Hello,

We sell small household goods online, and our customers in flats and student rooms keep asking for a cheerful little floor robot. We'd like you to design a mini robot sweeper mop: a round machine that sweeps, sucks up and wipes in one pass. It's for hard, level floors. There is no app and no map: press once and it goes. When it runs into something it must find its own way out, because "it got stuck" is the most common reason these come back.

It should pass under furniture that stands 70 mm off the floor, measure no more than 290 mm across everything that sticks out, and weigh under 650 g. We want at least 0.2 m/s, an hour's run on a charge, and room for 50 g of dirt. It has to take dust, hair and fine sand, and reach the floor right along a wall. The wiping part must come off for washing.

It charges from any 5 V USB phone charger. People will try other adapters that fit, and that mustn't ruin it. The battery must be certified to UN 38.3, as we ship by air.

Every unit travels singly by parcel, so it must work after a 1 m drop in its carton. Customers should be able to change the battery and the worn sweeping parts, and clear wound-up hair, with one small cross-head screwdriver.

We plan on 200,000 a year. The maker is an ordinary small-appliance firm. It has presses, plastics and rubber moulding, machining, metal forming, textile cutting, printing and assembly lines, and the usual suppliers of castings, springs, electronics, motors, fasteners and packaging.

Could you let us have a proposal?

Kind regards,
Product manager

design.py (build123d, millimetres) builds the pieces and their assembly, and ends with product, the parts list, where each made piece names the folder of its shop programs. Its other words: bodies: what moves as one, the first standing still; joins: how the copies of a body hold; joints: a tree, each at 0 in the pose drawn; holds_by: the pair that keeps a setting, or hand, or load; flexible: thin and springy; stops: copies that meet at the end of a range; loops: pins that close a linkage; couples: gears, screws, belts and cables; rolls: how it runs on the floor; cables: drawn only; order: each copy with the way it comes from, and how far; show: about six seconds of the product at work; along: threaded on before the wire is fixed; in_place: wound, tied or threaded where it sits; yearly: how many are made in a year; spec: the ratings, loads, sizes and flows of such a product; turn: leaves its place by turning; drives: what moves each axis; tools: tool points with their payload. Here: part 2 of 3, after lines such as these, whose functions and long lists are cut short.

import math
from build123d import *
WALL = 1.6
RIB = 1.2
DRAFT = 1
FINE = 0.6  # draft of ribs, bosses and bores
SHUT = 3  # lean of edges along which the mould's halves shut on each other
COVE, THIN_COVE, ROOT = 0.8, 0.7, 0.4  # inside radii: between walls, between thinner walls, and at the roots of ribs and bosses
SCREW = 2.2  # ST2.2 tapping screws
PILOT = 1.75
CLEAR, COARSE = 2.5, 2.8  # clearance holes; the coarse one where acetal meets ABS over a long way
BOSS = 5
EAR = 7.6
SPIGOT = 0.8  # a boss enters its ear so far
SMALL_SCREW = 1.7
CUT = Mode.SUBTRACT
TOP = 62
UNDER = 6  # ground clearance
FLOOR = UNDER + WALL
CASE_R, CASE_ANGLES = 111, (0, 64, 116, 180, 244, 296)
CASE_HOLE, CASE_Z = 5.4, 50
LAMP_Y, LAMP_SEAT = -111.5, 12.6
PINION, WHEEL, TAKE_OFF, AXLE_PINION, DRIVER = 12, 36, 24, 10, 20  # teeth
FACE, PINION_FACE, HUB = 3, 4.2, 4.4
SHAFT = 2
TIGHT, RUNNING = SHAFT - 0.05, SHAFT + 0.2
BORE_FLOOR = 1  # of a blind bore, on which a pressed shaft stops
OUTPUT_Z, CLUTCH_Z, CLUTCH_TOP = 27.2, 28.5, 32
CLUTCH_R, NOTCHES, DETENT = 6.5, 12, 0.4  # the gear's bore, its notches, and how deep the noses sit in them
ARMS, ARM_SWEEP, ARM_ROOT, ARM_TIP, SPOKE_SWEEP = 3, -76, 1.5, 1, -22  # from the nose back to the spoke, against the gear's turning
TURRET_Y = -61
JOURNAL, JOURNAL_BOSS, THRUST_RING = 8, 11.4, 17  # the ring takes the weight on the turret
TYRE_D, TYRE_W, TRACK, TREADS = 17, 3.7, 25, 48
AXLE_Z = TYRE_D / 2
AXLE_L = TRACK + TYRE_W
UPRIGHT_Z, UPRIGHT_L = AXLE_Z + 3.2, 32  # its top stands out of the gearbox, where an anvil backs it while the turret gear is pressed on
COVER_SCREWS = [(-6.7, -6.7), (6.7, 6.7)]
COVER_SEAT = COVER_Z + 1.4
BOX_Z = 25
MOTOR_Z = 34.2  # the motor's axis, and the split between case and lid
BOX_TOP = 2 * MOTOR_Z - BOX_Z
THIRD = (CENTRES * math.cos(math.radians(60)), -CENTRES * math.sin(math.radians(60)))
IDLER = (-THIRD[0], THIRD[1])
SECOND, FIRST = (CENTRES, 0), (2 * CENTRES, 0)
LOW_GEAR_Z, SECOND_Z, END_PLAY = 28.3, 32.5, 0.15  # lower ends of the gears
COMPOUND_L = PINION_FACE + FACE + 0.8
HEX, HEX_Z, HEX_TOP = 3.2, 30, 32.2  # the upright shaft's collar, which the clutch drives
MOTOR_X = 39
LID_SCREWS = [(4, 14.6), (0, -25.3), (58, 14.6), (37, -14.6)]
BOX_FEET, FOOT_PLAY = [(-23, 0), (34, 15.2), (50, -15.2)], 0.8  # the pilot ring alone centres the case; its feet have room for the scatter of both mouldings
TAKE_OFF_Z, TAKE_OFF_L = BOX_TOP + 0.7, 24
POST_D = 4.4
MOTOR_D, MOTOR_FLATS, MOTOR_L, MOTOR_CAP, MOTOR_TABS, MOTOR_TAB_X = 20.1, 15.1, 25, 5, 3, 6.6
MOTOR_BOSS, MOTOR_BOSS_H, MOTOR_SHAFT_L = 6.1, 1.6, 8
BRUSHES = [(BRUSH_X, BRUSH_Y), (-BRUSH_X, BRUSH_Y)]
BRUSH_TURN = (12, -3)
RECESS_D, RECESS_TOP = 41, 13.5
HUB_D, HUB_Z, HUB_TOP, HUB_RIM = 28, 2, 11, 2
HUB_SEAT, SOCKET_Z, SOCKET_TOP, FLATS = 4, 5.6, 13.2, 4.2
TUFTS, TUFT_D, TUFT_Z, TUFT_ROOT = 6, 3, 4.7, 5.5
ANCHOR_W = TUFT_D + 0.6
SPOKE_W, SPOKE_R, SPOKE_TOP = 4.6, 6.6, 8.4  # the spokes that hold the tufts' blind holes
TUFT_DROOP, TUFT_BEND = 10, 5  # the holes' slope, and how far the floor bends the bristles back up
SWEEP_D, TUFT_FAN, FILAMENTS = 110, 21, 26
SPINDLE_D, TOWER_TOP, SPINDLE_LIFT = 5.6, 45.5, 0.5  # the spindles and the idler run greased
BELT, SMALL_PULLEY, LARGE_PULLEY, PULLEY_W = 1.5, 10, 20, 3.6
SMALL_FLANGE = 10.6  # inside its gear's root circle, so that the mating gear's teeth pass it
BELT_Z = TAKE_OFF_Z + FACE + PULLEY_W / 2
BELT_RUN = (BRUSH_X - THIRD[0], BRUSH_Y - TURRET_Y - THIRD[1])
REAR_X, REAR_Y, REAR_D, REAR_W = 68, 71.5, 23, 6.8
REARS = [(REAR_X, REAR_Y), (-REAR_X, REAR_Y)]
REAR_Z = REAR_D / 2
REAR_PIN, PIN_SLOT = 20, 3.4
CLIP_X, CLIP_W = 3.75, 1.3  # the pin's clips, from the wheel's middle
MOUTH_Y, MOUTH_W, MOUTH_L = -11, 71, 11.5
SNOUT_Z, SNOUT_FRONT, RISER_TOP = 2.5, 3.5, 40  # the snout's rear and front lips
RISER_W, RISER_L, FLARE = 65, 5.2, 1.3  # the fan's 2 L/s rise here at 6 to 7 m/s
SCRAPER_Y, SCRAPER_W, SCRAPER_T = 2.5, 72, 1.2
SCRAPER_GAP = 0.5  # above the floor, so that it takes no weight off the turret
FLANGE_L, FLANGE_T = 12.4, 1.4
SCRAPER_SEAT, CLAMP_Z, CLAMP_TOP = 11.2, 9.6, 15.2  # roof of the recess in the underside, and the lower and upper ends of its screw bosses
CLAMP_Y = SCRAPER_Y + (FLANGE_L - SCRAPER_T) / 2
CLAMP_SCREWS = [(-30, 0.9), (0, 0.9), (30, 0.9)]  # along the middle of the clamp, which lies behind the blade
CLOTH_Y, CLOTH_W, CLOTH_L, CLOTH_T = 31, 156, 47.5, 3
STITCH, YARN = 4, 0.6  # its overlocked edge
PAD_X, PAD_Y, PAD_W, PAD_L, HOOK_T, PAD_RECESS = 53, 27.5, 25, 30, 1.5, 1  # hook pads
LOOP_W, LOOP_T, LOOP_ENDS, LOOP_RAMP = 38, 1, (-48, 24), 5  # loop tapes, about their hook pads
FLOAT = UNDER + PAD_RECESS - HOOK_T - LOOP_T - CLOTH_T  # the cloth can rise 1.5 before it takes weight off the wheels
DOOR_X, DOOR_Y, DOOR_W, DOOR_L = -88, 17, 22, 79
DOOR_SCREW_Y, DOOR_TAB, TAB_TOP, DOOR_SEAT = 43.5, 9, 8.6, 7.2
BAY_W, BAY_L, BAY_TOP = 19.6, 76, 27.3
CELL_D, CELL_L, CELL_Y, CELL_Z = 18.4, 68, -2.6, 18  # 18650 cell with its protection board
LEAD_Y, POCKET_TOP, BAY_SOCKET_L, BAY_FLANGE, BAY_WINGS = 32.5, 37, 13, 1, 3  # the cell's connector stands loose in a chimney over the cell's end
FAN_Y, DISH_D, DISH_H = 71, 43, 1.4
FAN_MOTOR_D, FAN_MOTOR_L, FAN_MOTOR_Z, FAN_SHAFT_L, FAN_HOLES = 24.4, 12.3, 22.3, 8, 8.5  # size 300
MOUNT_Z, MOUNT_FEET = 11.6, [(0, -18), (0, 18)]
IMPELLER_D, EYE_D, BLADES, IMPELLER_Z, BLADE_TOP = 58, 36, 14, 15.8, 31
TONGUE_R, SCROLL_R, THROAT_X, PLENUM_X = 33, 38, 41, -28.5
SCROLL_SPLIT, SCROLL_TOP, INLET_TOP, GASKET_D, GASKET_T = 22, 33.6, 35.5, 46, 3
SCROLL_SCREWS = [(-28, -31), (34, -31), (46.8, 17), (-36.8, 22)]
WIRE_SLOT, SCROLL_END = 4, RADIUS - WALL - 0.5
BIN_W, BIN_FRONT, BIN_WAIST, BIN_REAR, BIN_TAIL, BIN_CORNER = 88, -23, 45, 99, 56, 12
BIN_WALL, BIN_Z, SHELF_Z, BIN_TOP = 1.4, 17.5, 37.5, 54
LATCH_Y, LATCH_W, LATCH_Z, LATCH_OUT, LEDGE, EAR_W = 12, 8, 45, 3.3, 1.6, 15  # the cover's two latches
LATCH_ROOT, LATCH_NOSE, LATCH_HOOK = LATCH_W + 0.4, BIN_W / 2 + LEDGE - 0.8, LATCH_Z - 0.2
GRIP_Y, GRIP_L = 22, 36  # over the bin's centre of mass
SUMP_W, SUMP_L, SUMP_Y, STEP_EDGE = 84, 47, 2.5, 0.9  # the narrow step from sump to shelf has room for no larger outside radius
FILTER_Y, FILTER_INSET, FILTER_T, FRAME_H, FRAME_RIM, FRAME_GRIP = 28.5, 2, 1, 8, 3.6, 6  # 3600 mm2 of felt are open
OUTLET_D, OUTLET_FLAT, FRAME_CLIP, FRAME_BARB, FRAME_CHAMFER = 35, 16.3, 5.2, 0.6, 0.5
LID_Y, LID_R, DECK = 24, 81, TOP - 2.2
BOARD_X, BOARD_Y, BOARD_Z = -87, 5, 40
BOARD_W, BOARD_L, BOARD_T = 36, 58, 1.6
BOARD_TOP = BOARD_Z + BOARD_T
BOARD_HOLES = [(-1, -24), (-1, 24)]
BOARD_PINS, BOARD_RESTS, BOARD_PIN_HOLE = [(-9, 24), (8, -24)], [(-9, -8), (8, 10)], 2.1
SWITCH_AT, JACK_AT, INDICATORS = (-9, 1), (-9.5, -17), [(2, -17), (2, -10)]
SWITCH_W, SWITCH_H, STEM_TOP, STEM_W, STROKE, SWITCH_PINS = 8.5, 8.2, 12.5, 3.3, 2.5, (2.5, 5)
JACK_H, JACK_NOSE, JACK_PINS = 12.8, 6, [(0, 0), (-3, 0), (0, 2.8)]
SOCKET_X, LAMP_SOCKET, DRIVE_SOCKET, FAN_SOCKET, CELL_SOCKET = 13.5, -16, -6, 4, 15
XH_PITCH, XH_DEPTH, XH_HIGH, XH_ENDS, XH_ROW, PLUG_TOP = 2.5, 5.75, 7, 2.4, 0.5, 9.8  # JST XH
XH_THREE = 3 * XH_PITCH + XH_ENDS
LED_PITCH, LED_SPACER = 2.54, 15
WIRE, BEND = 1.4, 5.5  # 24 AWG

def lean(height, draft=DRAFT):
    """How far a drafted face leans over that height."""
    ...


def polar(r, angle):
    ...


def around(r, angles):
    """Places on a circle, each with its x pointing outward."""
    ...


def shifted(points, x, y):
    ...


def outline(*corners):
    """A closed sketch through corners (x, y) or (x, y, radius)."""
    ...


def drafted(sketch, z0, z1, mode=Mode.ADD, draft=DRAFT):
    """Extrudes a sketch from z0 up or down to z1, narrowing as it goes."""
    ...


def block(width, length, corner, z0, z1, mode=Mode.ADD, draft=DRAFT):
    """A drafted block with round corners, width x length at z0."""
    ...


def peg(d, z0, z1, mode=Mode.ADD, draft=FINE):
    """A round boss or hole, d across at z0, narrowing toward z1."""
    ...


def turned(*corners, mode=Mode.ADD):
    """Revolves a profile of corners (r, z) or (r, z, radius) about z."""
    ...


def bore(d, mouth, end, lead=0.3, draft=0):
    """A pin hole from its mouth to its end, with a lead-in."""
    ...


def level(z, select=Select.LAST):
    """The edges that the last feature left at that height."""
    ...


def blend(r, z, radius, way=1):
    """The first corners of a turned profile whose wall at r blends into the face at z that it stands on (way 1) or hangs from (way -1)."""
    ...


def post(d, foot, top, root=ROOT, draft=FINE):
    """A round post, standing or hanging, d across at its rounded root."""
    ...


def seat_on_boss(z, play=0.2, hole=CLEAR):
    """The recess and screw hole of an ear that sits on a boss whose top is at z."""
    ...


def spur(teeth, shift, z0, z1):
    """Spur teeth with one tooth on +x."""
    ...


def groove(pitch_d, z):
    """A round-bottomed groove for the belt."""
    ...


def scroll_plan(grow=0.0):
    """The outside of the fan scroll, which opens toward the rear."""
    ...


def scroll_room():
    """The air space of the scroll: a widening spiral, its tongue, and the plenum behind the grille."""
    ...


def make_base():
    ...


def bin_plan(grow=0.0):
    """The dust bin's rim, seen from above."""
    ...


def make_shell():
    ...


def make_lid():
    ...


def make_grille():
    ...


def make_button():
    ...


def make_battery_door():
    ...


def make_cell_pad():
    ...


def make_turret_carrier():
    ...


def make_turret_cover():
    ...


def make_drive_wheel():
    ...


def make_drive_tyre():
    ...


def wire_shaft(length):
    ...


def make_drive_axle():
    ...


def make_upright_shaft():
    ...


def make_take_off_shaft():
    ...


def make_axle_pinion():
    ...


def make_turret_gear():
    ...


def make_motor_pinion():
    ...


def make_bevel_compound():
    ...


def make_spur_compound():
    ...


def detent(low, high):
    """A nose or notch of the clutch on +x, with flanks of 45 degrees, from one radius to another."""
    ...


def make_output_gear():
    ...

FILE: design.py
def make_clutch():
    """Three spokes on which the output gear rides, each with a greased spring arm whose nose the gear draws away from its root, and so out of its notch"""
    with BuildPart() as clutch:
        back, land, heel = CLUTCH_R - 0.4, CLUTCH_R - 0.08, ARM_SWEEP + SPOKE_SWEEP
        with BuildSketch(mode=Mode.PRIVATE) as arm:
            outside = [polar(back, a) for a in (9, ARM_SWEEP / 2, ARM_SWEEP)]
            spoke = [polar(land, ARM_SWEEP + share * SPOKE_SWEEP) for share in (0.1, 0.5, 1)]
            inside = [polar(back - ARM_ROOT, ARM_SWEEP), polar(back - (ARM_ROOT + ARM_TIP) / 2, ARM_SWEEP / 2), polar(back - ARM_TIP + 0.05, 9)]
            with BuildLine():
                for arc in (outside, spoke, inside):
                    ThreePointArc(*arc)
                Line(outside[-1], spoke[0])
                Polyline(spoke[-1], polar(HEX * 0.8, heel - 12), polar(HEX * 0.8, ARM_SWEEP), inside[0])
                Line(inside[-1], outside[0])
            make_face()
            fillet(arm.vertices().sort_by_distance(inside[0])[0], 0.5)
            add(detent(back - 0.1, CLUTCH_R + DETENT))
        with PolarLocations(0, ARMS):
            drafted(arm.sketch, CLUTCH_Z, CLUTCH_TOP, draft=0)
        peg(6.2, CLUTCH_Z, HEX_TOP)
        fillet(edges(Select.LAST).filter_by(lambda edge: abs(edge.length - (CLUTCH_TOP - CLUTCH_Z)) < 0.01), ROOT)  # the spokes' roots
        with BuildSketch(Plane.XY.offset(HEX_TOP)):
            RegularPolygon(HEX / 2 + 0.05, 6, major_radius=False)
        extrude(amount=HEX_Z - HEX_TOP, mode=CUT)
        turned((0, HEX_TOP), (HEX * 0.62, HEX_TOP), (HEX * 0.62 - 0.4, HEX_TOP - 0.4), (0, HEX_TOP - 0.4), mode=CUT)
        peg(SHAFT + 0.1, CLUTCH_Z, HEX_TOP, CUT, 0)
    return clutch.part


def take_off(hole):
    with BuildPart() as gear:
        spur(TAKE_OFF, 0, 0, FACE)
        peg(SMALL_FLANGE, FACE, FACE + PULLEY_W, draft=0)
        groove(SMALL_PULLEY, FACE + PULLEY_W / 2)
        if hole == TIGHT:
            turned((HUB / 2 - 0.1, 0), (HUB / 2, FACE - 0.6), (3.9, FACE - 0.6), (4.1, 0), mode=CUT)
        bore(hole, 0, FACE + PULLEY_W - BORE_FLOOR * (hole == TIGHT))
    return gear.part


def make_take_off_gear():
    return take_off(TIGHT)


def make_idler_gear():
    return take_off(POST_D + 0.2)


def gearbox_plan(grow):
    """The room round the gears and the motor, seen from above."""
    y, front, end = MOTOR_D / 2 + 0.25 + grow, THIRD[1] - 10.6 - grow, MOTOR_X + MOTOR_L + 0.15 + grow
    return outline((-11 - grow, y, 9 + grow), (-11 - grow, front, 7 + grow), (12.5 + grow / 3, front, 9 + grow), (30 + grow / 3, -y, 6), (end, -y, 1.1 + grow), (end, y, 1.1 + grow))


def terminal_window(way):
    """The opening in the end wall of the case (way -1) or lid (way 1), for the motor's terminals and its rear boss."""
    with BuildPart() as window:
        with Locations((MOTOR_X + 2 * MOTOR_L, 0)):
            block(2 * MOTOR_L + 2, 2 * MOTOR_TAB_X + 3, 0, MOTOR_Z, MOTOR_Z + way * 1.6, draft=SHUT)
            with Locations((0, 0, MOTOR_Z)):
                Cylinder(MOTOR_BOSS / 2 + 0.05, 2 * MOTOR_L + 1, rotation=(0, 90, 0))
    return window.part


def gearbox_half(way):
    """The case (way -1) or lid (way 1), as a tub on the split at the motor's axis."""
    depth = MOTOR_Z - BOX_Z
    inside = MOTOR_Z + way * (depth - WALL)
    drafted(gearbox_plan(WALL), MOTOR_Z, MOTOR_Z + way * depth)
    fillet(level(MOTOR_Z + way * depth), THIN_COVE + WALL)
    drafted(gearbox_plan(0), MOTOR_Z, inside, CUT)
    with Locations((MOTOR_X - 0.1 - RIB / 2, 0)):
        block(RIB + 0.1, MOTOR_D + 1, 0, inside, MOTOR_Z)
    fillet(level(inside, Select.ALL), THIN_COVE)
    with BuildSketch(Plane.YZ.offset(MOTOR_X - 2)) as seat:  # cradle for the motor's front boss
        with Locations((0, MOTOR_Z)):
            Circle(MOTOR_BOSS / 2 + 0.05)
    extrude(seat.sketch, 4, mode=CUT)
    add(terminal_window(way), mode=CUT)
    return inside


def make_gearbox_case():
    with BuildPart() as case:
        floor = gearbox_half(-1)
        with Locations((BOX_FEET[0][0] + 7, 0)), GridLocations(0, 4.4, 1, 2):
            block(8.6, RIB + 0.2, 0, MOTOR_Z, BOX_Z, draft=FINE)  # webs out to the far foot
        with Locations(*BOX_FEET):
            peg(EAR + 0.6, MOTOR_Z, BOX_Z, draft=DRAFT)
            peg(BOSS + 0.2, MOTOR_Z, BOX_Z + SPIGOT + WALL, CUT)
            seat_on_boss(BOX_Z + SPIGOT, FOOT_PLAY, COARSE)
        with Locations(*LID_SCREWS):
            peg(BOSS + 1.6, MOTOR_Z, BOX_Z, draft=DRAFT)
            peg(BOSS - 0.6, MOTOR_Z, MOTOR_Z + SPIGOT, draft=3)
            bore(PILOT + 0.05, MOTOR_Z + SPIGOT, floor, draft=FINE)
        r = JOURNAL_BOSS / 2 + 0.15  # pilot ring round the turret's bearing
        turned((r, BOX_Z), (r + 0.05, BOX_Z - 2), (r + 0.4, BOX_Z - 2.5), (r + 1.4, BOX_Z - 2.5), (r + 1.5, BOX_Z))
        fillet(level(BOX_Z), ROOT)
        with Locations(FIRST, SECOND):
            post(HUB + 0.3, BOX_Z, BOX_Z - RIB)  # closes the bore, so that the pin is captive
        for at, z in (((0, 0), OUTPUT_Z), (THIRD, LOW_GEAR_Z), (SECOND, SECOND_Z), (FIRST, LOW_GEAR_Z)):
            with Locations(at):
                post(HUB + 0.3, floor, z - END_PLAY, draft=DRAFT)
                bore(RUNNING, z - END_PLAY, BOX_Z, 0.2)
    return case.part


def make_gearbox_lid():
    with BuildPart() as lid:
        roof = gearbox_half(1)
        with Locations(*LID_SCREWS):
            peg(EAR, MOTOR_Z, MOTOR_Z + SPIGOT + WALL, draft=DRAFT)
            peg(BOSS - 0.4, MOTOR_Z, MOTOR_Z + SPIGOT, CUT, 3)
            peg(CLEAR, MOTOR_Z, MOTOR_Z + SPIGOT + WALL, CUT, 0)
        with Locations(THIRD):
            post(HUB + 0.2, BOX_TOP, TAKE_OFF_Z - END_PLAY)
        with Locations(FIRST, SECOND):
            post(HUB + 0.3, BOX_TOP, BOX_TOP + RIB)  # closes the bore, so that the pin is captive
        for at, z, end in (((0, 0), HEX_TOP, BOX_TOP), (THIRD, LOW_GEAR_Z + COMPOUND_L, TAKE_OFF_Z), *[(at, SECOND_Z + COMPOUND_L, BOX_TOP) for at in (FIRST, SECOND)]):
            with Locations(at):
                post(HUB + 0.3, roof, z + END_PLAY, draft=DRAFT)
                bore(RUNNING, z + END_PLAY, end, 0.2)
        with Locations(IDLER):
            top = TAKE_OFF_Z + FACE + PULLEY_W + 0.2
            turned((0, BOX_TOP), *blend(3.5, BOX_TOP, ROOT), (3.4, TAKE_OFF_Z), (POST_D / 2, TAKE_OFF_Z), (POST_D / 2 - 0.08, top - 0.3), (POST_D / 2 - 0.3, top), (0, top))
            bore(PILOT + 0.05, top, BOX_TOP - 0.4, 0.2, FINE)
    return lid.part


def flats(clearance, z0, z1):
    """What is taken from a round end to leave the spindle's two flats."""
    with GridLocations(0, FLATS + clearance + 4 - 0.2, 1, 2):
        block(10, 4, 0, z0, z1, CUT, FINE)


def make_brush_spindle():
    with BuildPart() as spindle:
        r, low, top = SPINDLE_D / 2, BELT_Z - PULLEY_W / 2, BELT_Z + PULLEY_W / 2
        wide, rim = r + 0.08 + lean(TOWER_TOP - RECESS_TOP, FINE), LARGE_PULLEY / 2
        turned((0, SOCKET_Z), (r - 0.4, SOCKET_Z), (r, SOCKET_Z + 0.4), (wide, TOWER_TOP), (wide + 1.2, TOWER_TOP), (wide + 1.3, low), (rim + 1.2, low), (rim + 1.2, top), (0, top))
        turned((wide, top), (wide + 0.1, low + RIB), (rim - 2.3, low + RIB), (rim - 2.2, top), mode=CUT)
        with PolarLocations((wide + rim - 2.2) / 2, 4):
            block(rim - wide - 1, RIB, 0, low + RIB, top - 0.4)
        groove(LARGE_PULLEY, BELT_Z)
        flats(0, SOCKET_Z, SOCKET_TOP)
        peg(3.6, top, RECESS_TOP + 3, CUT)
        bore(PILOT + 0.05, SOCKET_Z, RECESS_TOP + 1.4, 0.2, FINE)
    return spindle.part


def tuft_places():
    """Where the tufts leave the hub; each points along its own +z, drooping toward the floor."""
    return [Rot(0, 0, k * 360 / TUFTS) * Pos(HUB_D / 2, 0, TUFT_Z) * Rot(0, 90 + TUFT_DROOP, 0) for k in range(TUFTS)]


def brush_hub_blank():
    """The hub as moulded, before the tuft holes are drilled."""
    with BuildPart() as hub:
        r, floor = HUB_D / 2, HUB_Z + WALL
        turned((0, HUB_Z), (r - 0.15, HUB_Z, 0.7), (r, HUB_TOP), (r - HUB_RIM + 0.2, HUB_TOP), (r - HUB_RIM, floor), (4.5, floor), (4.3, SOCKET_TOP), (0, SOCKET_TOP))
        with PolarLocations((SPOKE_R + r - HUB_RIM / 2) / 2, TUFTS):
            block(r - HUB_RIM / 2 - SPOKE_R, SPOKE_W, 1, floor, SPOKE_TOP)
        with BuildPart(mode=CUT):
            peg(SPINDLE_D + 0.4, SOCKET_TOP, SOCKET_Z)
            flats(0.1, SOCKET_Z, SOCKET_TOP)
        peg(5, HUB_Z, HUB_SEAT, CUT, 3)
        peg(CLEAR, HUB_SEAT, SOCKET_Z, CUT, 0)
    return hub.part


def make_brush_hub():
    with BuildPart() as hub:
        add(brush_hub_blank())
        with Locations(*tuft_places()):
            turned((0, 1), (TUFT_D / 2, 1), (TUFT_D / 2, -TUFT_ROOT), (0, -TUFT_ROOT - 0.3 * TUFT_D), mode=CUT)
    return hub.part


def make_tuft():
    """A bundle of nylon filaments, folded over a brass anchor that is driven to the bottom of its hole and bites into the wall; drawn with fewer, thicker filaments that bend only at the root"""
    length = (SWEEP_D - HUB_D) / 2 - 0.3
    with BuildPart() as tuft:
        peg(TUFT_D + 0.05, 0.3 - TUFT_ROOT, 1.2, draft=0)
        block(ANCHOR_W, 0.25, 0, 1 - TUFT_ROOT, 2.4 - TUFT_ROOT, draft=0)
        filaments = []
        for k in range(FILAMENTS):
            u, v = polar(math.sqrt((k + 0.5) / FILAMENTS), k * 137.5)
            root = Vector(u, v) * (TUFT_D / 2 - 0.26) + Vector(0, 0, 1)
            way = Vector(u * (TUFT_D / 2 - 0.7) - lean(length - 1, TUFT_BEND), v * TUFT_FAN / 2, length) - root
            filaments.append(Solid.make_cylinder(0.2, length - 1 - k % 3 * 0.5, Plane(root, z_dir=way)))
        add(filaments)
    return tuft.part


def make_belt():
    """Drawn as fitted, stretched by 3%"""
    run, r1, r2 = math.hypot(*BELT_RUN), SMALL_PULLEY / 2, LARGE_PULLEY / 2
    a = math.asin((r1 - r2) / run)
    top1, top2 = (r1 * math.sin(a), r1 * math.cos(a)), (run + r2 * math.sin(a), r2 * math.cos(a))
    with BuildPart() as belt:
        with BuildLine() as middle:
            Line(top1, top2)
            ThreePointArc(top2, (run + r2, 0), (top2[0], -top2[1]))
            Line((top2[0], -top2[1]), (top1[0], -top1[1]))
            ThreePointArc((top1[0], -top1[1]), (-r1, 0), top1)
        with BuildSketch(Plane(origin=(*top1, 0), z_dir=(math.cos(a), -math.sin(a), 0))):
            Circle(BELT / 2)
        sweep(path=middle.wire())
    return belt.part


def make_rear_wheel():
    with BuildPart() as wheel:
        r, h, end = REAR_D / 2, REAR_W / 2, CLIP_X - 0.05
        half = [(HUB / 2 - 0.1, end), (HUB / 2, WALL / 2), (r - 2.4, WALL / 2), (r - 2.2, h), (r - 0.3, h, 0.8)]
        turned((0, end), *half, (r, 0), *[(c[0], -c[1], *c[2:]) for c in half[::-1]], (0, -end))
        bore(RUNNING, end, -end)
    return wheel.part


def make_scraper():
    with BuildPart() as scraper:
        low = SCRAPER_SEAT - FLANGE_T
        with Locations((0, SCRAPER_Y - CLAMP_Y)):
            block(SCRAPER_W, SCRAPER_T + 0.1, 0, low, SCRAPER_GAP, draft=FINE)
        with Locations((0, -0.05)):
            block(SCRAPER_W + 1, FLANGE_L + 0.6, 0.5, low, SCRAPER_SEAT)
        with Locations(*CLAMP_SCREWS):
            peg(BOSS + 2 * ROOT + 0.4, low, SCRAPER_SEAT, CUT)
    return scraper.part


def make_scraper_clamp():
    """Its rim squeezes the scraper's flange above, and hides the screw heads below"""
    with BuildPart() as clamp:
        top, width, length = SCRAPER_SEAT - FLANGE_T + 0.2, SCRAPER_W + 1, FLANGE_L - SCRAPER_T
        with Locations(CLAMP_SCREWS[1]):
            block(width, length, 1.2 + WALL, UNDER, top)
            block(width - 2 * WALL, length - 2 * WALL, 1.2, top, CLAMP_Z, CUT)
            block(width - 2 * WALL, length - 2 * WALL, 1.2, UNDER, CLAMP_Z - WALL, CUT)
            fillet(level(CLAMP_Z - WALL), COVE)
        with Locations(*CLAMP_SCREWS):
            peg(CLEAR, CLAMP_Z - WALL, CLAMP_Z, CUT, 0)
    return clamp.part


def make_mop_cloth():
    """Its looped pile is drawn flat"""
    with BuildPart() as cloth:
        block(CLOTH_W, CLOTH_L, 1.5, 0, CLOTH_T, draft=0)
    return cloth.part


def make_hook_pad():
    with BuildPart() as pad:
        block(PAD_W, PAD_L, 1, 0, HOOK_T, draft=0)
    return pad.part


def make_loop_pad():
    """Limp tape that backs the cloth's leading edge. Both ends are sewn down and the middle bows up to its hook pad, so that the cloth is towed and lies on the floor by its own weight"""
    with BuildPart() as pad:
        half = PAD_W / 2
        under = [(LOOP_ENDS[0], 0), (-half - LOOP_RAMP, 0), (-half, FLOAT), (half, FLOAT), (half + LOOP_RAMP, 0), (LOOP_ENDS[1], 0)]
        extrude(Plane.XZ * outline(*under, *shifted(under[::-1], 0, LOOP_T)), LOOP_W / 2, both=True)
    return pad.part


def make_fan_mount():
    with BuildPart() as mount:
        low, r = MOUNT_Z - SPIGOT, FAN_MOTOR_D / 2 + 0.15
        block(EAR, 2 * MOUNT_FEET[1][1] + EAR, EAR / 2 - 0.1, low, MOUNT_Z + WALL)
        turned((0, low), (r + 1.6, low), (r + 1.35, FAN_MOTOR_Z + WALL, COVE + WALL), (0, FAN_MOTOR_Z + WALL))
        fillet(level(MOUNT_Z + WALL).filter_by(GeomType.CIRCLE).group_by(Edge.radius)[-1], COVE)
        turned((0, low), (r + 0.6, low), (r + 0.2, low + 0.5), (r, FAN_MOTOR_Z, COVE), (0, FAN_MOTOR_Z), mode=CUT)
        bore(6.1, FAN_MOTOR_Z, FAN_MOTOR_Z + WALL)  # centres the motor's boss
        with GridLocations(0, 2 * FAN_HOLES, 1, 2):
            peg(2.3, FAN_MOTOR_Z, FAN_MOTOR_Z + WALL, CUT, 0)
        with Locations(*MOUNT_FEET):
            seat_on_boss(MOUNT_Z)
    return mount.part


def make_impeller():
    with BuildPart() as impeller:
        r, eye, nose, dome = IMPELLER_D / 2, EYE_D / 2, FAN_MOTOR_Z + FAN_SHAFT_L, FAN_MOTOR_Z + 4
        under = [(0, dome - 2), (2.6, dome - 2), (2.7, dome), (14.8, dome, 3), (15.6, IMPELLER_Z, 2.4), (r, IMPELLER_Z)]
        over = [(r, IMPELLER_Z + RIB), (15.5 + RIB, IMPELLER_Z + RIB, 1.2), (14.7 + RIB, dome + RIB, 3 + RIB), (2.7, dome + RIB, 1), (2.5, nose + 1, 0.8), (0, nose + 1)]
        turned(*under, *over)
        with BuildSketch(mode=Mode.PRIVATE) as blade:
            SlotArc(Edge.make_three_point_arc(polar(eye + 0.9, 0), polar((eye + r) / 2 + 0.6, -9), polar(r - 0.9, -22)), RIB + 0.2)
        with PolarLocations(0, BLADES):
            drafted(blade.sketch, IMPELLER_Z + RIB, BLADE_TOP)
        bore(TIGHT, dome - 2, nose)
    return impeller.part


def make_scroll_cover():
    with BuildPart() as cover:
        drafted(scroll_plan(), SCROLL_SPLIT, SCROLL_TOP)
        fillet(level(SCROLL_TOP).sort_by(Axis.Y)[:-1], COVE + WALL)
        with BuildSketch(Plane.XY.offset(SCROLL_SPLIT)):
            for x, y in SCROLL_SCREWS:
                with Locations(Location((x, y, 0), math.degrees(math.atan2(y, x)))), Locations((-2, 0)):
                    SlotOverall(EAR + 4, EAR)
        extrude(amount=SPIGOT + WALL)
        with BuildPart(mode=CUT):
            drafted(scroll_room(), SCROLL_SPLIT, SCROLL_TOP - WALL)
            fillet(level(SCROLL_TOP - WALL).sort_by(Axis.Y)[:-1], COVE)
        with Locations((0, -FAN_Y)):
            peg(2 * SCROLL_END, SCROLL_SPLIT, TOP, Mode.INTERSECT, SHUT)
        with Locations(*SCROLL_SCREWS):
            seat_on_boss(SCROLL_SPLIT + SPIGOT)
        with Locations((THROAT_X - 2 * SCROLL_R - WALL / 2, 0)):
            block(RIB + 0.1, WIRE_SLOT - 0.3, 0, SCROLL_SPLIT, FLOOR + 2 * WIRE, draft=FINE)  # closes the wires' slot
        # Raised inlet with a whirl of guard bars
        r, eye, plate = GASKET_D / 2, EYE_D / 2, INLET_TOP - WALL
        turned((0, SCROLL_TOP), (r + 4, SCROLL_TOP), (r, INLET_TOP), (0, INLET_TOP))
        turned((0, SCROLL_TOP - WALL), (r + 3.4, SCROLL_TOP - WALL), (r - 0.6, plate), (0, plate), mode=CUT)
        turned((eye, plate), *blend(eye + RIB + 0.1, plate, ROOT, -1), (eye + RIB, SCROLL_TOP - WALL), (eye + 0.1, SCROLL_TOP - WALL))  # keeps air from passing back over the blades
        with BuildSketch(Plane.XY.offset(plate)):
            Circle(eye)
            Circle(3.5, mode=CUT)
            with PolarLocations(0, 8):
                SlotArc(Edge.make_three_point_arc(polar(2.6, 0), polar(11, 34), polar(eye + 1, 62)), RIB, mode=CUT)
        extrude(amount=WALL, mode=CUT)
    return cover.part


def make_gasket():
    """Soft polyurethane foam, which the bin squeezes from 3 to 2 with about 3 N"""
    with BuildPart() as gasket:
        turned((EYE_D / 2, 0), (GASKET_D / 2, 0), (GASKET_D / 2, GASKET_T), (EYE_D / 2, GASKET_T))
    return gasket.part


def make_dust_bin():
    with BuildPart() as box:
        shelf, floor = SHELF_Z + BIN_WALL, BIN_Z + BIN_WALL
        drafted(bin_plan(), BIN_TOP, SHELF_Z)
        fillet(level(SHELF_Z), STEP_EDGE)
        with Locations((0, LATCH_Y)):
            block(BIN_W + 2 * LEDGE, LATCH_W, 0, BIN_TOP, LATCH_Z)  # ledges for the cover's latches
        drafted(bin_plan(-BIN_WALL), BIN_TOP, shelf, CUT)
        chamfer(level(BIN_TOP), ROOT)
        with Locations((0, FILTER_Y - 0.2 - RIB / 2)):
            block(BIN_W - 2 * BIN_WALL, RIB, 0, shelf, shelf + 2)  # curb before the filter frame
        fillet(level(shelf, Select.ALL), THIN_COVE)
        with Locations((0, SUMP_Y)):
            block(SUMP_W, SUMP_L, BIN_CORNER - 2, SHELF_Z, BIN_Z)
            fillet(level(SHELF_Z), THIN_COVE)
            fillet(level(BIN_Z, Select.ALL), THIN_COVE + BIN_WALL)
            block(SUMP_W - 2 * BIN_WALL, SUMP_L - 2 * BIN_WALL, BIN_CORNER - 2 - BIN_WALL, shelf, floor, CUT)
            fillet(level(shelf), STEP_EDGE)
            fillet(level(floor, Select.ALL), THIN_COVE)
        with Locations((0, MOUTH_Y)):  # snout, and the riser that keeps dust from falling back
            block(MOUTH_W - 1.3, MOUTH_L - 1.3, 2.6, BIN_Z, SNOUT_Z, draft=FINE)
            fillet(level(BIN_Z), THIN_COVE)
            block(RISER_W + 2 * BIN_WALL - 0.3, RISER_L + 2 * BIN_WALL - 0.3, 2.4, floor, RISER_TOP, draft=FINE)
            fillet(level(floor), THIN_COVE)
            block(RISER_W, RISER_L, 1.2, SNOUT_Z, RISER_TOP, CUT, FINE)
            block(RISER_W + 2 * FLARE, RISER_L + 2 * FLARE, 1.2 + FLARE, SNOUT_Z, SNOUT_Z + 4.5, CUT, 20)
        lips = MOUTH_Y + MOUTH_L / 2 - 1.8, MOUTH_Y - MOUTH_L / 2 + 0.5
        extrude(Plane.YZ * outline((lips[0], SNOUT_Z), (lips[1], SNOUT_FRONT), (lips[1], SNOUT_Z - 1), (lips[0], SNOUT_Z - 1)), MOUTH_W, both=True, mode=CUT)
        with BuildSketch(Plane.XY.offset(SHELF_Z)):  # outlet, under whose flats the frame clips
            with Locations((0, FAN_Y)):
                Circle(OUTLET_D / 2)
                Rectangle(2 * OUTLET_FLAT, OUTLET_D + 2, mode=Mode.INTERSECT)
        extrude(amount=BIN_WALL, mode=CUT)
    return box.part


def barb_windows(nose, arm, width, top, hook):
    """Over a pair of barbs on the x axis, the room for the mould's blades that form them: as wide as the arms, and leaning in front of the noses."""
    with BuildPart() as windows:
        side = outline(*arm, (nose, hook), (nose + math.copysign(lean(top - hook, SHUT), nose - arm[0][0]), top))
        with PolarLocations(0, 2):
            add(extrude(Plane.XZ * side, width, both=True, mode=Mode.PRIVATE))
        block(4 * nose, width, 0, top, hook, Mode.INTERSECT, SHUT)
    return windows.part


def latch_windows():
    top, inner = BIN_TOP + BIN_WALL, BIN_W / 2 + LATCH_OUT - BIN_WALL
    return barb_windows(LATCH_NOSE, [(inner + 0.05, top), (inner - 0.15, LATCH_HOOK)], LATCH_ROOT, top, LATCH_HOOK)


def make_bin_cover():
    with BuildPart() as cover:
        top, side = BIN_TOP + BIN_WALL, BIN_W / 2
        drafted(bin_plan(), BIN_TOP, top)
        with BuildPart():  # lip inside the rim, on which the suction pulls the cover tight
            drafted(bin_plan(-BIN_WALL - 0.15), BIN_TOP, BIN_TOP - 3)
            drafted(bin_plan(-BIN_WALL - RIB - 0.1), BIN_TOP - 3, BIN_TOP, CUT)
        fillet(level(BIN_TOP), ROOT)
        back, nose, hook, tip = side + LATCH_OUT, LATCH_NOSE, LATCH_HOOK, LATCH_Z - 4
        with Locations((0, LATCH_Y)):
            block(2 * back, EAR_W, 1, BIN_TOP, top)
        latch = outline((back - BIN_WALL + 0.05, top), (back - 0.5, top), (back, BIN_TOP), (back - 0.2, tip), (back - 1.1, tip), (nose, hook - 0.6), (nose, hook), (back - BIN_WALL - 0.15, hook))
        with BuildPart():
            with Locations((0, LATCH_Y)):
                with PolarLocations(0, 2):
                    add(extrude(Plane.XZ * latch, LATCH_W, both=True, mode=Mode.PRIVATE))
                block(2 * back + 2, LATCH_ROOT, 0, top, tip, Mode.INTERSECT, SHUT)
        with Locations((0, LATCH_Y)):
            add(latch_windows(), mode=CUT)  # outside the bin's rim
        with Locations((0, GRIP_Y)):
            block(RIB + 0.1, GRIP_L, 0.5, top, TOP - WALL)  # grip
        fillet(level(top), ROOT)
    return cover.part


def filter_corners(inset):
    """The filter's outline about the fan's axis: it follows the bin's rear walls."""
    slant, d = math.degrees(math.atan2(BIN_W - BIN_TAIL, 2 * (BIN_REAR - BIN_WAIST))), FILTER_INSET + inset
    half = [(BIN_W / 2 - d, FILTER_Y + inset, 1.5), (BIN_W / 2 - d, BIN_WAIST - lean(d, slant / 2), BIN_CORNER - d), (BIN_TAIL / 2 - lean(d, 45 - slant / 2), BIN_REAR - d, BIN_CORNER - d)]
    return [(side * x, y - FAN_Y, r) for side in (1, -1) for x, y, r in half[::side]]


def make_filter_frame():
    """An upturned tray on the bin's shelf, with the felt on top; two arms reach through the outlet and hook under it, and are pinched from below to take it out"""
    with BuildPart() as frame:
        deck, back = FRAME_H - BIN_WALL, OUTLET_FLAT - 0.1
        drafted(outline(*filter_corners(0)), 0, FRAME_H)
        chamfer(level(0), FRAME_CHAMFER)  # clears the bin's rounded corner
        drafted(outline(*filter_corners(RIB)), 0, deck, CUT)
        with BuildSketch(Plane.XY.offset(deck)):
            add(outline(*filter_corners(FRAME_RIM)))
            with Locations((0, (FILTER_Y + BIN_REAR) / 2 - FAN_Y)):
                Rectangle(BIN_W, WALL, mode=CUT)
            with GridLocations(2 * (back - 0.15) - WALL, 0, 2, 1):
                Rectangle(WALL, 2 * BIN_REAR, mode=CUT)
        extrude(amount=BIN_WALL, mode=CUT)
        nose, hook = OUTLET_FLAT + FRAME_BARB, -BIN_WALL - 0.1
        arm = outline((back - 1.3, FRAME_H), (back - 0.15, FRAME_H), (back - 0.15, deck), (back, hook), (nose, hook), (nose, hook - 0.3), (back - 0.3, hook - 1.6), (back - 1, hook - 1.6))
        with BuildPart():
            with PolarLocations(0, 2):
                add(extrude(Plane.XZ * arm, FRAME_CLIP, both=True, mode=Mode.PRIVATE))
            block(OUTLET_D + 2, FRAME_CLIP, 0, FRAME_H, hook - 2, Mode.INTERSECT, SHUT)
        with Locations((0, FILTER_Y - FAN_Y + 0.15 + RIB / 2)):
            block(16, RIB, 0.4, FRAME_H, FRAME_H + FRAME_GRIP)  # grip
    return frame.part


def make_filter():
    with BuildPart() as felt:
        drafted(outline(*filter_corners(WALL)), 0, FILTER_T, draft=0)
    return felt.part


def socket_pins(ways):
    return [(XH_ROW, (k - (ways - 1) / 2) * XH_PITCH) for k in range(ways)]


SOCKETS = [(LAMP_SOCKET, 2), (DRIVE_SOCKET, 2), (FAN_SOCKET, 2), (CELL_SOCKET, 3)]
SWITCH_LEGS = [(i * SWITCH_PINS[0], j * SWITCH_PINS[1] / 2) for j in (-1, 1) for i in (-1, 0, 1)]
LED_LEGS = [(-LED_PITCH / 2, 0), (LED_PITCH / 2, 0)]


def make_board():
    with BuildPart() as board:
        with BuildSketch():
            RectangleRounded(BOARD_W, BOARD_L, 2)
            holes = [(2.7, BOARD_HOLES), (BOARD_PIN_HOLE, BOARD_PINS), (0.9, shifted(SWITCH_LEGS, *SWITCH_AT)), (1.2, shifted(JACK_PINS, *JACK_AT))]
            holes += [(0.9, shifted(LED_LEGS, *at)) for at in INDICATORS] + [(1, shifted(socket_pins(ways), SOCKET_X, y)) for y, ways in SOCKETS]
            for d, places in holes:
                with Locations(*places):
                    Circle(d / 2, mode=CUT)
        extrude(amount=BOARD_T)
    return board.part


# Bought parts, drawn to their catalogue sizes


def make_drive_motor():
    with BuildPart() as motor:
        for inset, top, length in ((0, 0, MOTOR_L - MOTOR_CAP), (1, MOTOR_CAP - MOTOR_L, MOTOR_CAP)):
            with BuildSketch(Plane.XY.offset(top)):
                Circle((MOTOR_D - inset) / 2)
                Rectangle(MOTOR_D, MOTOR_FLATS - inset, mode=Mode.INTERSECT)
            extrude(amount=-length)
        fillet(motor.faces().sort_by(Axis.Z)[-1].edges(), 0.9)
        peg(MOTOR_BOSS, -MOTOR_L - MOTOR_TABS / 2, MOTOR_BOSS_H, draft=0)
        peg(SHAFT + 0.04, -2.6, MOTOR_BOSS_H, CUT, 0)
        with GridLocations(2 * MOTOR_TAB_X, 0, 2, 1):
            block(0.4, 2, 0, -MOTOR_L, -MOTOR_L - MOTOR_TABS, draft=0)
    return motor.part

def make_fan_motor():
    with BuildPart() as motor:
        r = FAN_MOTOR_D / 2
        turned((0, 1.2), (3, 1.2), (3, 0), (r, 0, 0.9), (r, 2.5 - FAN_MOTOR_L), (r - 0.5, 2.5 - FAN_MOTOR_L), (r - 0.5, -FAN_MOTOR_L), (3, -FAN_MOTOR_L), (3, -FAN_MOTOR_L - 1.2), (0, -FAN_MOTOR_L - 1.2))
        peg(SHAFT + 0.04, -2.6, 1.2, CUT, 0)
        with GridLocations(0, 2 * FAN_HOLES, 1, 2):
            peg(2, 0, -3, CUT, 0)
            block(2, 0.4, 0, -FAN_MOTOR_L, -FAN_MOTOR_L - 2.5, draft=0)
    return motor.part


def make_motor_shaft(length):
    with BuildPart() as shaft:
        peg(SHAFT, -2.5, length, draft=0)
        chamfer(shaft.edges().group_by(Axis.Z)[-1], 0.2)
    return shaft.part


def make_cell():
    with BuildPart() as cell:
        Cylinder(CELL_D / 2, CELL_L)
        fillet(cell.edges().filter_by(GeomType.CIRCLE), 0.6)
    return cell.part


def make_screw(d, length, head, high, point=0.8):
    """A pan head screw with a cross recess, bearing on z = 0."""
    with BuildPart() as screw:
        tip = (d * (0.09 if point > 0.5 else 0.38), -length), (d / 2, point * d - length)
        turned((0, -length), *tip, (d / 2, 0), (head / 2, 0), (head / 2, high * 0.55), (head / 3, high), (0, high))
        with PolarLocations(0, 2, 45, 180):
            block(head * 0.55, d * 0.22, 0, high, high * 0.35, CUT, 5)
    return screw.part


def make_washer_screw():
    with BuildPart() as screw:
        peg(6.5, 0, 0.6, draft=0)
        add(make_screw(SCREW, 6.5, 4.2, 1.8))
    return screw.part


def make_motor_screw():
    with BuildPart() as screw:
        peg(5.5, 0, 0.5, draft=0)
        add(make_screw(2, 4, 4, 1.4, 0.12))
    return screw.part


def make_lamp():
    with BuildPart() as lamp:
        turned((0, 0), (2.9, 0), (2.9, 1), (2.5, 1), (2.5, 8.6, 2.45), (0, 8.6))
        with Locations(*LED_LEGS):
            block(0.5, 0.5, 0, 0, -4, draft=0)
    return lamp.part


def make_indicator():
    with BuildPart() as led:
        turned((0, 0), (2, 0), (2, LED_SPACER), (1.9, LED_SPACER), (1.9, LED_SPACER + 1), (1.5, LED_SPACER + 1), (1.5, LED_SPACER + 5.2, 1.45), (0, LED_SPACER + 5.2))
        with Locations(*LED_LEGS):
            block(0.5, 0.5, 0, 0, -3, draft=0)
    return led.part


def make_switch_body():
    with BuildPart() as body:
        block(SWITCH_W, SWITCH_W, 0, 0, SWITCH_H, draft=0)
        chamfer(body.faces().sort_by(Axis.Z)[-1].edges(), 0.3)
        block(STEM_W + 0.2, STEM_W + 0.2, 0, SWITCH_H - 1, SWITCH_H, CUT, 0)
        block(STEM_W + 1.2, STEM_W + 1.2, 0, SWITCH_H - 1.75 - STROKE, SWITCH_H - 0.75, CUT, 0)
        with Locations(*SWITCH_LEGS):
            block(0.6, 0.3, 0, 0, -3.5, draft=0)
    return body.part


def make_switch_stem():
    with BuildPart() as stem:
        block(STEM_W + 1, STEM_W + 1, 0, SWITCH_H - 1.75, SWITCH_H - 0.75, draft=0)
        block(STEM_W, STEM_W, 0, SWITCH_H - 0.75, STEM_TOP, draft=0)
        chamfer(stem.faces().sort_by(Axis.Z)[-1].edges(), 0.2)
    return stem.part


def make_jack():
    """Upright DC socket for a barrel plug 3.5 x 1.35."""
    with BuildPart() as jack:
        block(8, 7.4, 0.5, 0, JACK_H - 3.8, draft=0)
        peg(JACK_NOSE, 0, JACK_H, draft=0)
        turned((0.65, JACK_H - 8.5), (1.95, JACK_H - 8.5), (1.95, JACK_H), (0, JACK_H), (0, JACK_H - 1), (0.65, JACK_H - 1.4), mode=CUT)
        with Locations(*JACK_PINS):
            block(0.9, 0.3, 0, 0, -3, draft=0)
    return jack.part


def plug_room(length):
    """The mouth of a JST XH socket, keyed by the slot in one wall."""
    block(XH_DEPTH - 1.6, length - 1.6, 0, 2.3, XH_HIGH, CUT, 0)
    with Locations((XH_DEPTH / 2, 0)):
        block(2, length - 4, 0, 3, XH_HIGH, CUT, 0)


def make_socket(ways):
    """JST XH top-entry header."""
    with BuildPart() as socket:
        length = XH_PITCH * ways + XH_ENDS
        block(XH_DEPTH, length, 0, 0, XH_HIGH, draft=0)
        plug_room(length)
        with Locations(*socket_pins(ways)):
            block(0.64, 0.64, 0, 0, -3.4, draft=0)
    return socket.part


def make_bay_socket():
    """Wire-to-wire receptacle for a JST XH plug, with a flange at its mouth. The cell keeps the pair in its chimney; with the cell out, it slides out of the bay on its slack lead and is unplugged there."""
    with BuildPart() as socket:
        block(XH_DEPTH, XH_THREE, 0, XH_HIGH - BAY_SOCKET_L, XH_HIGH, draft=0)
        block(XH_DEPTH, XH_THREE + BAY_WINGS, 0, XH_HIGH - BAY_FLANGE, XH_HIGH, draft=0)
        plug_room(XH_THREE)
    return socket.part


def make_plug(ways):
    with BuildPart() as plug:
        length = XH_PITCH * ways + XH_ENDS
        block(XH_DEPTH - 1.56, length - 1.6, 0, 2.3, PLUG_TOP - 1, draft=0)
        block(XH_DEPTH - 1, length - 0.1, 0, PLUG_TOP - 1, PLUG_TOP, draft=0)
        with Locations((XH_DEPTH / 2 - 0.55, 0)):
            block(1, length - 4.2, 0, 3.5, PLUG_TOP - 1, draft=0)
    return plug.part


if __name__ == "__main__":
    turret, fan = Pos(0, TURRET_Y), Pos(0, FAN_Y)
    bay, board, parts = Pos(DOOR_X, DOOR_Y), Pos(BOARD_X, BOARD_Y), Pos(BOARD_X, BOARD_Y, BOARD_TOP)
    axle, upward = turret * Pos(0, 0, AXLE_Z), Rot(180, 0, 0)
    along_motor = Plane((0, 0, 0), (0, -1, 0), (-1, 0, 0)).location
    drive_motor = turret * Pos(MOTOR_X, 0, MOTOR_Z) * along_motor
    brushes = [Pos(*at) * Rot(0, 0, turn) for at, turn in zip(BRUSHES, BRUSH_TURN)]
    wheels = [axle * Pos(side * TRACK / 2, 0) * Rot(0, side * 90, 0) for side in (1, -1)]
    rears = [Pos(*at, REAR_Z) * Rot(0, 90, 0) for at in REARS]
    belt_way = math.degrees(math.atan2(BELT_RUN[1], BELT_RUN[0]))
    half_tooth = Rot(0, 0, 180 / PINION)

    short_screw, long_screw = make_screw(SCREW, 6.5, 4.2, 1.8), make_screw(SCREW, 9.5, 4.2, 1.8)
    small_screw, motor_screw = make_screw(SMALL_SCREW, 5, 3.2, 1.4), make_motor_screw()
    compound, gear_pin, rear_pin = make_spur_compound(), wire_shaft(18), wire_shaft(REAR_PIN)
    wheel, tyre, rear_wheel = make_drive_wheel(), make_drive_tyre(), make_rear_wheel()
    hook_pad, loop_pad = make_hook_pad(), make_loop_pad()
    pads = [Pos(0, PAD_Y) * place for place in around(PAD_X, (0, 180))]
    spindle, hub, tuft, belt = make_brush_spindle(), make_brush_hub(), make_tuft(), make_belt()
    indicator, socket, plug, cell_plug = make_indicator(), make_socket(2), make_plug(2), make_plug(3)
    bay_socket = bay * Pos(0, LEAD_Y, BAY_TOP + PLUG_TOP) * upward * Rot(0, 0, 90)

    assembly = Compound(children=[
        make_base(),  # Base-1
        make_shell(),  # Upper shell-1
        Pos(0, LID_Y) * make_lid(),  # Lid-1
        make_grille(),  # Exhaust grille-1
        *[Pos(*polar(CASE_R, a), CASE_Z - WALL) * upward * long_screw for a in CASE_ANGLES],  # Case screw
        Pos(0, LAMP_Y, LAMP_SEAT + 1) * upward * make_lamp(),  # Floor lamp-1

        turret * make_gearbox_case(),  # Gearbox case-1
        turret * make_gearbox_lid(),  # Gearbox lid-1
        *[turret * Pos(*at, MOTOR_Z + SPIGOT + WALL) * short_screw for at in LID_SCREWS],  # Gearbox screw
        *[turret * Pos(*at, BOX_Z + SPIGOT + WALL) * short_screw for at in BOX_FEET],  # Gearbox screw
        drive_motor * make_drive_motor(),  # Drive motor-1
        drive_motor * make_motor_shaft(MOTOR_SHAFT_L),  # Drive motor shaft-1
        turret * Pos(*FIRST, MOTOR_Z) * along_motor * make_motor_pinion(),  # Motor pinion-1
        turret * Pos(*FIRST, MOTOR_Z) * half_tooth * make_bevel_compound(),  # Bevel compound gear-1
        turret * Pos(*SECOND, SECOND_Z) * compound,  # Spur compound gear-1
        turret * Pos(*THIRD, LOW_GEAR_Z) * half_tooth * compound,  # Spur compound gear-2
        *[turret * Pos(*at, BOX_Z + 0.2) * gear_pin for at in (FIRST, SECOND)],  # Gear pin
        turret * make_output_gear(),  # Output gear-1
        turret * make_clutch(),  # Clutch-1
        turret * Pos(0, 0, UPRIGHT_Z) * make_upright_shaft(),  # Upright shaft-1
        turret * Pos(*THIRD, TAKE_OFF_Z + FACE + PULLEY_W - BORE_FLOOR - TAKE_OFF_L) * make_take_off_shaft(),  # Take-off shaft-1
        turret * Pos(*THIRD, TAKE_OFF_Z) * make_take_off_gear(),  # Take-off gear-1
        turret * Pos(*IDLER, TAKE_OFF_Z) * Rot(0, 0, 180 / TAKE_OFF) * make_idler_gear(),  # Idler gear-1
        turret * Pos(*IDLER, TAKE_OFF_Z + FACE + PULLEY_W + 0.2) * make_washer_screw(),  # Idler screw-1

        turret * make_turret_carrier(),  # Turret carrier-1
        turret * make_turret_cover(),  # Turret cover-1
        *[turret * Pos(*at, COVER_SEAT) * upward * small_screw for at in COVER_SCREWS],  # Turret screw
        axle * upward * make_turret_gear(),  # Turret gear-1
        axle * Rot(0, 90, 0) * Rot(0, 0, 180 / AXLE_PINION) * make_axle_pinion(),  # Axle pinion-1
        axle * Pos(-AXLE_L / 2, 0) * Rot(0, 90, 0) * make_drive_axle(),  # Drive axle-1
        *[place * wheel for place in wheels],  # Drive wheel
        *[place * tyre for place in wheels],  # Drive tyre

        turret * Pos(*THIRD, BELT_Z) * Rot(0, 0, belt_way) * belt,  # Belt-1
        turret * Pos(*IDLER, BELT_Z) * Rot(0, 0, 180 - belt_way) * belt,  # Belt-2
        *[place * spindle for place in brushes],  # Brush spindle
        *[place * hub for place in brushes],  # Brush hub
        *[place * Pos(0, 0, HUB_SEAT) * upward * long_screw for place in brushes],  # Brush screw
        *[place * at * tuft for place in brushes for at in tuft_places()],  # Tuft

        *[place * rear_wheel for place in rears],  # Rear wheel
        *[place * Pos(0, 0, -REAR_PIN / 2) * rear_pin for place in rears],  # Rear pin
        Pos(0, CLAMP_Y) * make_scraper(),  # Scraper-1
        Pos(0, CLAMP_Y) * make_scraper_clamp(),  # Scraper clamp-1
        *[Pos(x, y + CLAMP_Y, CLAMP_Z - WALL) * upward * short_screw for x, y in CLAMP_SCREWS],  # Clamp screw
        Pos(0, CLOTH_Y) * make_mop_cloth(),  # Mop cloth-1
        *[place * Pos(0, 0, UNDER + PAD_RECESS - HOOK_T) * hook_pad for place in pads],  # Hook pad
        *[place * Pos(0, 0, CLOTH_T) * loop_pad for place in pads],  # Loop pad

        fan * Pos(0, 0, FAN_MOTOR_Z) * make_fan_motor(),  # Fan motor-1
        fan * Pos(0, 0, FAN_MOTOR_Z) * make_motor_shaft(FAN_SHAFT_L),  # Fan motor shaft-1
        fan * make_fan_mount(),  # Fan mount-1
        *[fan * Pos(0, side * FAN_HOLES, FAN_MOTOR_Z + WALL) * motor_screw for side in (1, -1)],  # Motor screw
        *[fan * Pos(*at, MOUNT_Z + WALL) * short_screw for at in MOUNT_FEET],  # Fan screw
        fan * make_impeller(),  # Impeller-1
        fan * make_scroll_cover(),  # Scroll cover-1
        *[fan * Pos(*at, SCROLL_SPLIT + SPIGOT + WALL) * short_screw for at in SCROLL_SCREWS],  # Fan screw
        fan * Pos(0, 0, INLET_TOP) * make_gasket(),  # Inlet gasket-1
        make_dust_bin(),  # Dust bin-1
        make_bin_cover(),  # Bin cover-1
        fan * Pos(0, 0, SHELF_Z + BIN_WALL + FRAME_H) * make_filter(),  # Filter-1
        fan * Pos(0, 0, SHELF_Z + BIN_WALL) * make_filter_frame(),  # Filter frame-1

        bay * Pos(0, CELL_Y, CELL_Z) * Rot(90, 0, 0) * make_cell(),  # Cell-1
        bay * make_battery_door(),  # Battery door-1
        bay * Pos(0, CELL_Y, FLOOR) * make_cell_pad(),  # Cell pad-1
        bay * Pos(0, DOOR_SCREW_Y, DOOR_SEAT) * upward * short_screw,  # Door screw-1
        board * Pos(0, 0, BOARD_Z) * make_board(),  # Board-1
        *[parts * Pos(*at) * short_screw for at in BOARD_HOLES],  # Board screw
        parts * Pos(*SWITCH_AT) * make_switch_body(),  # Power switch-1
        parts * Pos(*SWITCH_AT) * make_switch_stem(),  # Switch stem-1
        board * Pos(*SWITCH_AT) * make_button(),  # Button-1
        parts * Pos(*JACK_AT) * make_jack(),  # Charging jack-1
        parts * Pos(*INDICATORS[0]) * indicator,  # Charge indicator-1
        parts * Pos(*INDICATORS[1]) * indicator,  # Power indicator-1
        *[parts * Pos(SOCKET_X, y) * socket for y, ways in SOCKETS[:3]],  # Lead socket
        *[parts * Pos(SOCKET_X, y) * plug for y, ways in SOCKETS[:3]],  # Lead plug
        parts * Pos(SOCKET_X, CELL_SOCKET) * make_socket(3),  # Cell socket-1
        parts * Pos(SOCKET_X, CELL_SOCKET) * cell_plug,  # Cell plug-1
        bay_socket * make_bay_socket(),  # Bay socket-1
        bay_socket * cell_plug,  # Cell plug-2
    ])


def copies(name, first, last=None):
    return [f"{name}-{k}" for k in range(first, (last or first) + 1)]


def made(name, material, finish, **more):
    return {name: {"folder": name.lower().replace(" ", "_").replace("-", "_"), "material": material, "finish": finish, **more}}


def put(names, way=None, travel=70):
    return {"put": [names] if isinstance(names, str) else names, **({"from": way, "travel": travel} if way else {})}


def hinge(name, at, axis, on="chassis"):
    return {"name": name, "type": "hinge", "on": on, "moves": name, "at": list(at), "axis": axis}


def in_gearbox(at):
    return at[0], at[1] + TURRET_Y, MOTOR_Z


def lead(socket_y, route, ends, way_in, colours=("red", "black")):
    """The wires of one lead, side by side: up out of their plug, along the route, and on to their terminals."""
    x, y, z = BOARD_X + SOCKET_X + XH_ROW, BOARD_Y + socket_y, BOARD_TOP + PLUG_TOP
    points = [Vector(p) for p in [(x + BEND, y, z + BEND), (x + 2 * BEND, y, z), *route]]
    ways = [Vector(1, 0, 0), Vector(0, 0, -1), *[(b - a).normalized() for a, b in zip(points[1:], [*points[3:], Vector(ends[0]).add(ends[-1]) / 2])]]
    wires = []
    for k, (colour, end) in enumerate(zip(colours, ends)):
        side = (len(colours) - 1) / 2 - k
        through = [["chassis", [x, y + side * XH_PITCH, z], UP]]
        for point, way in zip(points, ways):
            across = Vector(-way.Y, way.X).normalized() if abs(way.Z) < 1 else Vector(0, 1)
            through.append(["chassis", list(point + across * side * WIRE), list(way)])
        wires.append({"d": WIRE, "finish": f"{colour} plastic", "through": [*through, ["chassis", list(end), way_in]]})
    return wires


def pack_lead():
    """The cell's own wires: from their plug (1 plus, 2 minus, 3 thermistor, as on the board) down into a corner of the bay and along the cell."""
    wires = []
    for side, colour, angle in zip((-1, 0, 1), CELL_COLOURS, (-48, -39.5, -31)):
        x, y, end = DOOR_X + side * XH_PITCH, DOOR_Y + LEAD_Y, DOOR_Y + CELL_Y + CELL_L / 2
        u, v = polar((CELL_D + WIRE) / 2, angle)
        through = [([x, y, BAY_TOP], DOWN), ([x + 1, end + 4.5, CELL_Z + 1], [0.3, 0, -1]), ([DOOR_X + u, end - 0.5, CELL_Z + v], AHEAD), ([DOOR_X + u, end - CELL_L + 4, CELL_Z + v], AHEAD)]
        wires.append({"d": WIRE, "finish": f"{colour} plastic", "through": [["chassis", at, way] for at, way in through]})
    return wires


def overlock():
    """The yarn that binds the cloth's edge, drawn as one zigzag"""
    edge = RectangleRounded(CLOTH_W + YARN, CLOTH_L + YARN, 1.5 + YARN / 2).wire()
    count = 2 * round(edge.length / STITCH / 2)
    through = []
    for k in range(count + 1):
        at, way = edge @ (k / count), edge % (k / count)
        through.append(["chassis", list(at + Vector(0, CLOTH_Y, YARN if k % 2 else CLOTH_T - YARN)), list(way)])
    return {"d": YARN, "finish": "white fabric", "through": through}


UP, DOWN, ACROSS, AHEAD = [0, 0, 1], [0, 0, -1], [1, 0, 0], [0, -1, 0]
CELL_COLOURS = ("red", "black", "white")
BLACK, WHITE, GEAR_WHITE, GREY = "#202024 plastic", "#f0f0f2 plastic", "#f4f2ea plastic", "#b8bcc8 plastic"
STAGE = WHEEL / PINION
RATIO = STAGE**4  # 81 to 1 at the output gear; 40.5 to 1 at the axle (0.23 m/s), 54 to 1 at the brushes
MOTOR_RPM, MOTOR_RATED, MOTOR_STALL, EFFICIENCY = 10500, 0.0007, 0.0037, 0.7  # N m at the drive motor
CLUTCH_SLIP = 0.08  # N m
DRIVE_MOTOR = "small brushed DC motor 130, 3.7 V, 13000 rpm, knurled shaft"
FAN_MOTOR = "flat brushed DC motor 300, 3.7 V, 2.2 W, 9000 rpm, knurled shaft"
SWITCH = "PCB latching push switch 8.5 x 8.5, self-locking"
TAPE = "hook-and-loop fastener, 2.5 thick when mated: self-adhesive hook pad 25 x 30 and sew-on loop tape 38 x 72"
LAID = FLOOR + WIRE / 2 + 0.4  # height of a wire that lies on the base
MOTOR_END = MOTOR_X + MOTOR_L + MOTOR_TABS

product = {
    "name": "Mini robot sweeper and mop",
    "yearly": 200000,
    "pieces": {
        **made("Base", "ABS", "#2c2c31 plastic"),
        **made("Upper shell", "ABS", WHITE),
        **made("Lid", "ABS", WHITE),
        **made("Exhaust grille", "ABS", BLACK),
        **made("Button", "ABS", GREY),
        **made("Battery door", "ABS", "#2c2c31 plastic"),
        **made("Cell pad", "foam", "black foam"),
        **made("Gearbox case", "acetal (POM)", BLACK),
        **made("Gearbox lid", "acetal (POM)", BLACK),
        **made("Motor pinion", "acetal (POM)", GEAR_WHITE),
        **made("Bevel compound gear", "PA6", GEAR_WHITE),
        **made("Spur compound gear", "acetal (POM)", GEAR_WHITE),
        **made("Output gear", "PA6", GEAR_WHITE),
        **made("Clutch", "acetal (POM)", GEAR_WHITE),
        **made("Take-off gear", "acetal (POM)", GEAR_WHITE),
        **made("Idler gear", "PA6", GEAR_WHITE),
        **made("Turret gear", "PA6", GEAR_WHITE),
        **made("Axle pinion", "acetal (POM)", GEAR_WHITE),
        **made("Upright shaft", "cold-heading steel C10C", "nickel"),
        **made("Take-off shaft", "cold-heading steel C10C", "nickel"),
        **made("Drive axle", "cold-heading steel C10C", "nickel"),
        **made("Turret carrier", "acetal (POM)", BLACK),
        **made("Turret cover", "ABS", BLACK),
        **made("Drive wheel", "acetal (POM)", "#d8323c plastic"),
        **made("Drive tyre", "TPE", "#e03c46 rubber"),
        **made("Brush spindle", "acetal (POM)", BLACK),
        **made("Brush hub", "ABS", "#1a1a20 plastic"),
        **made("Rear wheel", "acetal (POM)", "#38383c plastic"),
        **made("Scraper", "TPE", "#f2eeee rubber"),
        **made("Scraper clamp", "ABS", BLACK),
        **made("Mop cloth", "fabric", "#dcdcd8 fabric"),
        **made("Fan mount", "ABS", BLACK),
        **made("Impeller", "PP", "#d4d6de plastic"),
        **made("Scroll cover", "ABS", BLACK),
        **made("Inlet gasket", "foam", "dark grey foam"),
        **made("Dust bin", "ABS", "#18181a plastic"),
        **made("Bin cover", "ABS", "#18181a plastic"),
        **made("Filter", "felt", "white felt"),
        **made("Filter frame", "ABS", GREY),
        **made("Board", "FR4", "#d8c070 plastic"),
        "Drive motor": {"bought": DRIVE_MOTOR, "material": "steel", "finish": "zinc steel", "grams": 16.6},
        "Drive motor shaft": {"bought": DRIVE_MOTOR, "material": "steel", "finish": "steel", "grams": 0.27},
        "Fan motor": {"bought": FAN_MOTOR, "material": "steel", "finish": "zinc steel", "grams": 21.6,
                      "threads": [{"male": False, "d": 2, "pitch": 0.4, "from": [0, y, 0], "to": [0, y, -3]} for y in (-FAN_HOLES, FAN_HOLES)]},
        "Fan motor shaft": {"bought": FAN_MOTOR, "material": "steel", "finish": "steel", "grams": 0.24},
        "Cell": {"bought": "lithium-ion cell 18650, 3.7 V 1200 mAh, with 5 A protection board, NTC thermistor and lead", "material": "steel", "finish": "#1c5cd0 plastic", "grams": 40},
        "Belt": {"bought": "round drive belt 1.5 mm, 75 Shore A, endless, 185 long", "material": "polyurethane", "finish": "#e4e4e0 rubber", "grams": 0.38, "flexible": True},
        "Tuft": {"bought": "bristle tuft of 0.15 mm nylon filaments, 3 x 46, with brass anchor", "material": "PA6", "finish": "#101014 plastic", "grams": 0.2, "flexible": True},
        "Hook pad": {"bought": TAPE, "material": "fabric", "finish": "white fabric", "grams": 0.3},
        "Loop pad": {"bought": TAPE, "material": "fabric", "finish": "white fabric", "grams": 0.9},
        "Floor lamp": {"bought": "LED 5", "finish": "#6a3cff plastic"},
        "Charge indicator": {"bought": "LED 3 mm red, 2 V 3 mA, on a 15 mm spacer", "material": "PC", "finish": "red plastic", "grams": 0.3},
        "Power indicator": {"bought": "LED 3 mm blue, 3 V 3 mA, on a 15 mm spacer", "material": "PC", "finish": "blue plastic", "grams": 0.3},
        "Power switch": {"bought": SWITCH, "material": "pa66", "finish": "grey plastic", "grams": 0.97},
        "Switch stem": {"bought": SWITCH, "material": "pom", "finish": "white plastic", "grams": 0.13},
        "Charging jack": {"bought": "DC barrel socket 3.5 x 1.35, upright, for boards, 12 V 1 A", "material": "pbt", "finish": "black plastic", "grams": 0.8},
        "Lead socket": {"bought": "JST XH header B2B-XH-A, 3 A", "material": "pa66", "finish": "white plastic", "grams": 0.27},
        "Lead plug": {"bought": "JST XH plug XHP-2, 3 A", "material": "pa66", "finish": "white plastic", "grams": 0.22},
        "Cell socket": {"bought": "JST XH header B3B-XH-A, 3 A", "material": "pa66", "finish": "white plastic", "grams": 0.36},
        "Cell plug": {"bought": "JST XH plug XHP-3, 3 A", "material": "pa66", "finish": "white plastic", "grams": 0.31},
        "Bay socket": {"bought": "wire-to-wire receptacle for a JST XH plug, 3 ways, flanged, 3 A", "material": "pa66", "finish": "white plastic", "grams": 0.7},
        "Gear pin": {"bought": "ISO2338 2x18"},
        "Rear pin": {"bought": "ISO2338 2x20"},
        **{name: {"bought": "TAPPING 2.2x9.5"} for name in ("Case screw", "Brush screw")},
        **{name: {"bought": "TAPPING 2.2x6.5"} for name in ("Gearbox screw", "Clamp screw", "Fan screw", "Door screw", "Board screw")},
        "Turret screw": {"bought": "TAPPING 1.7x5"},
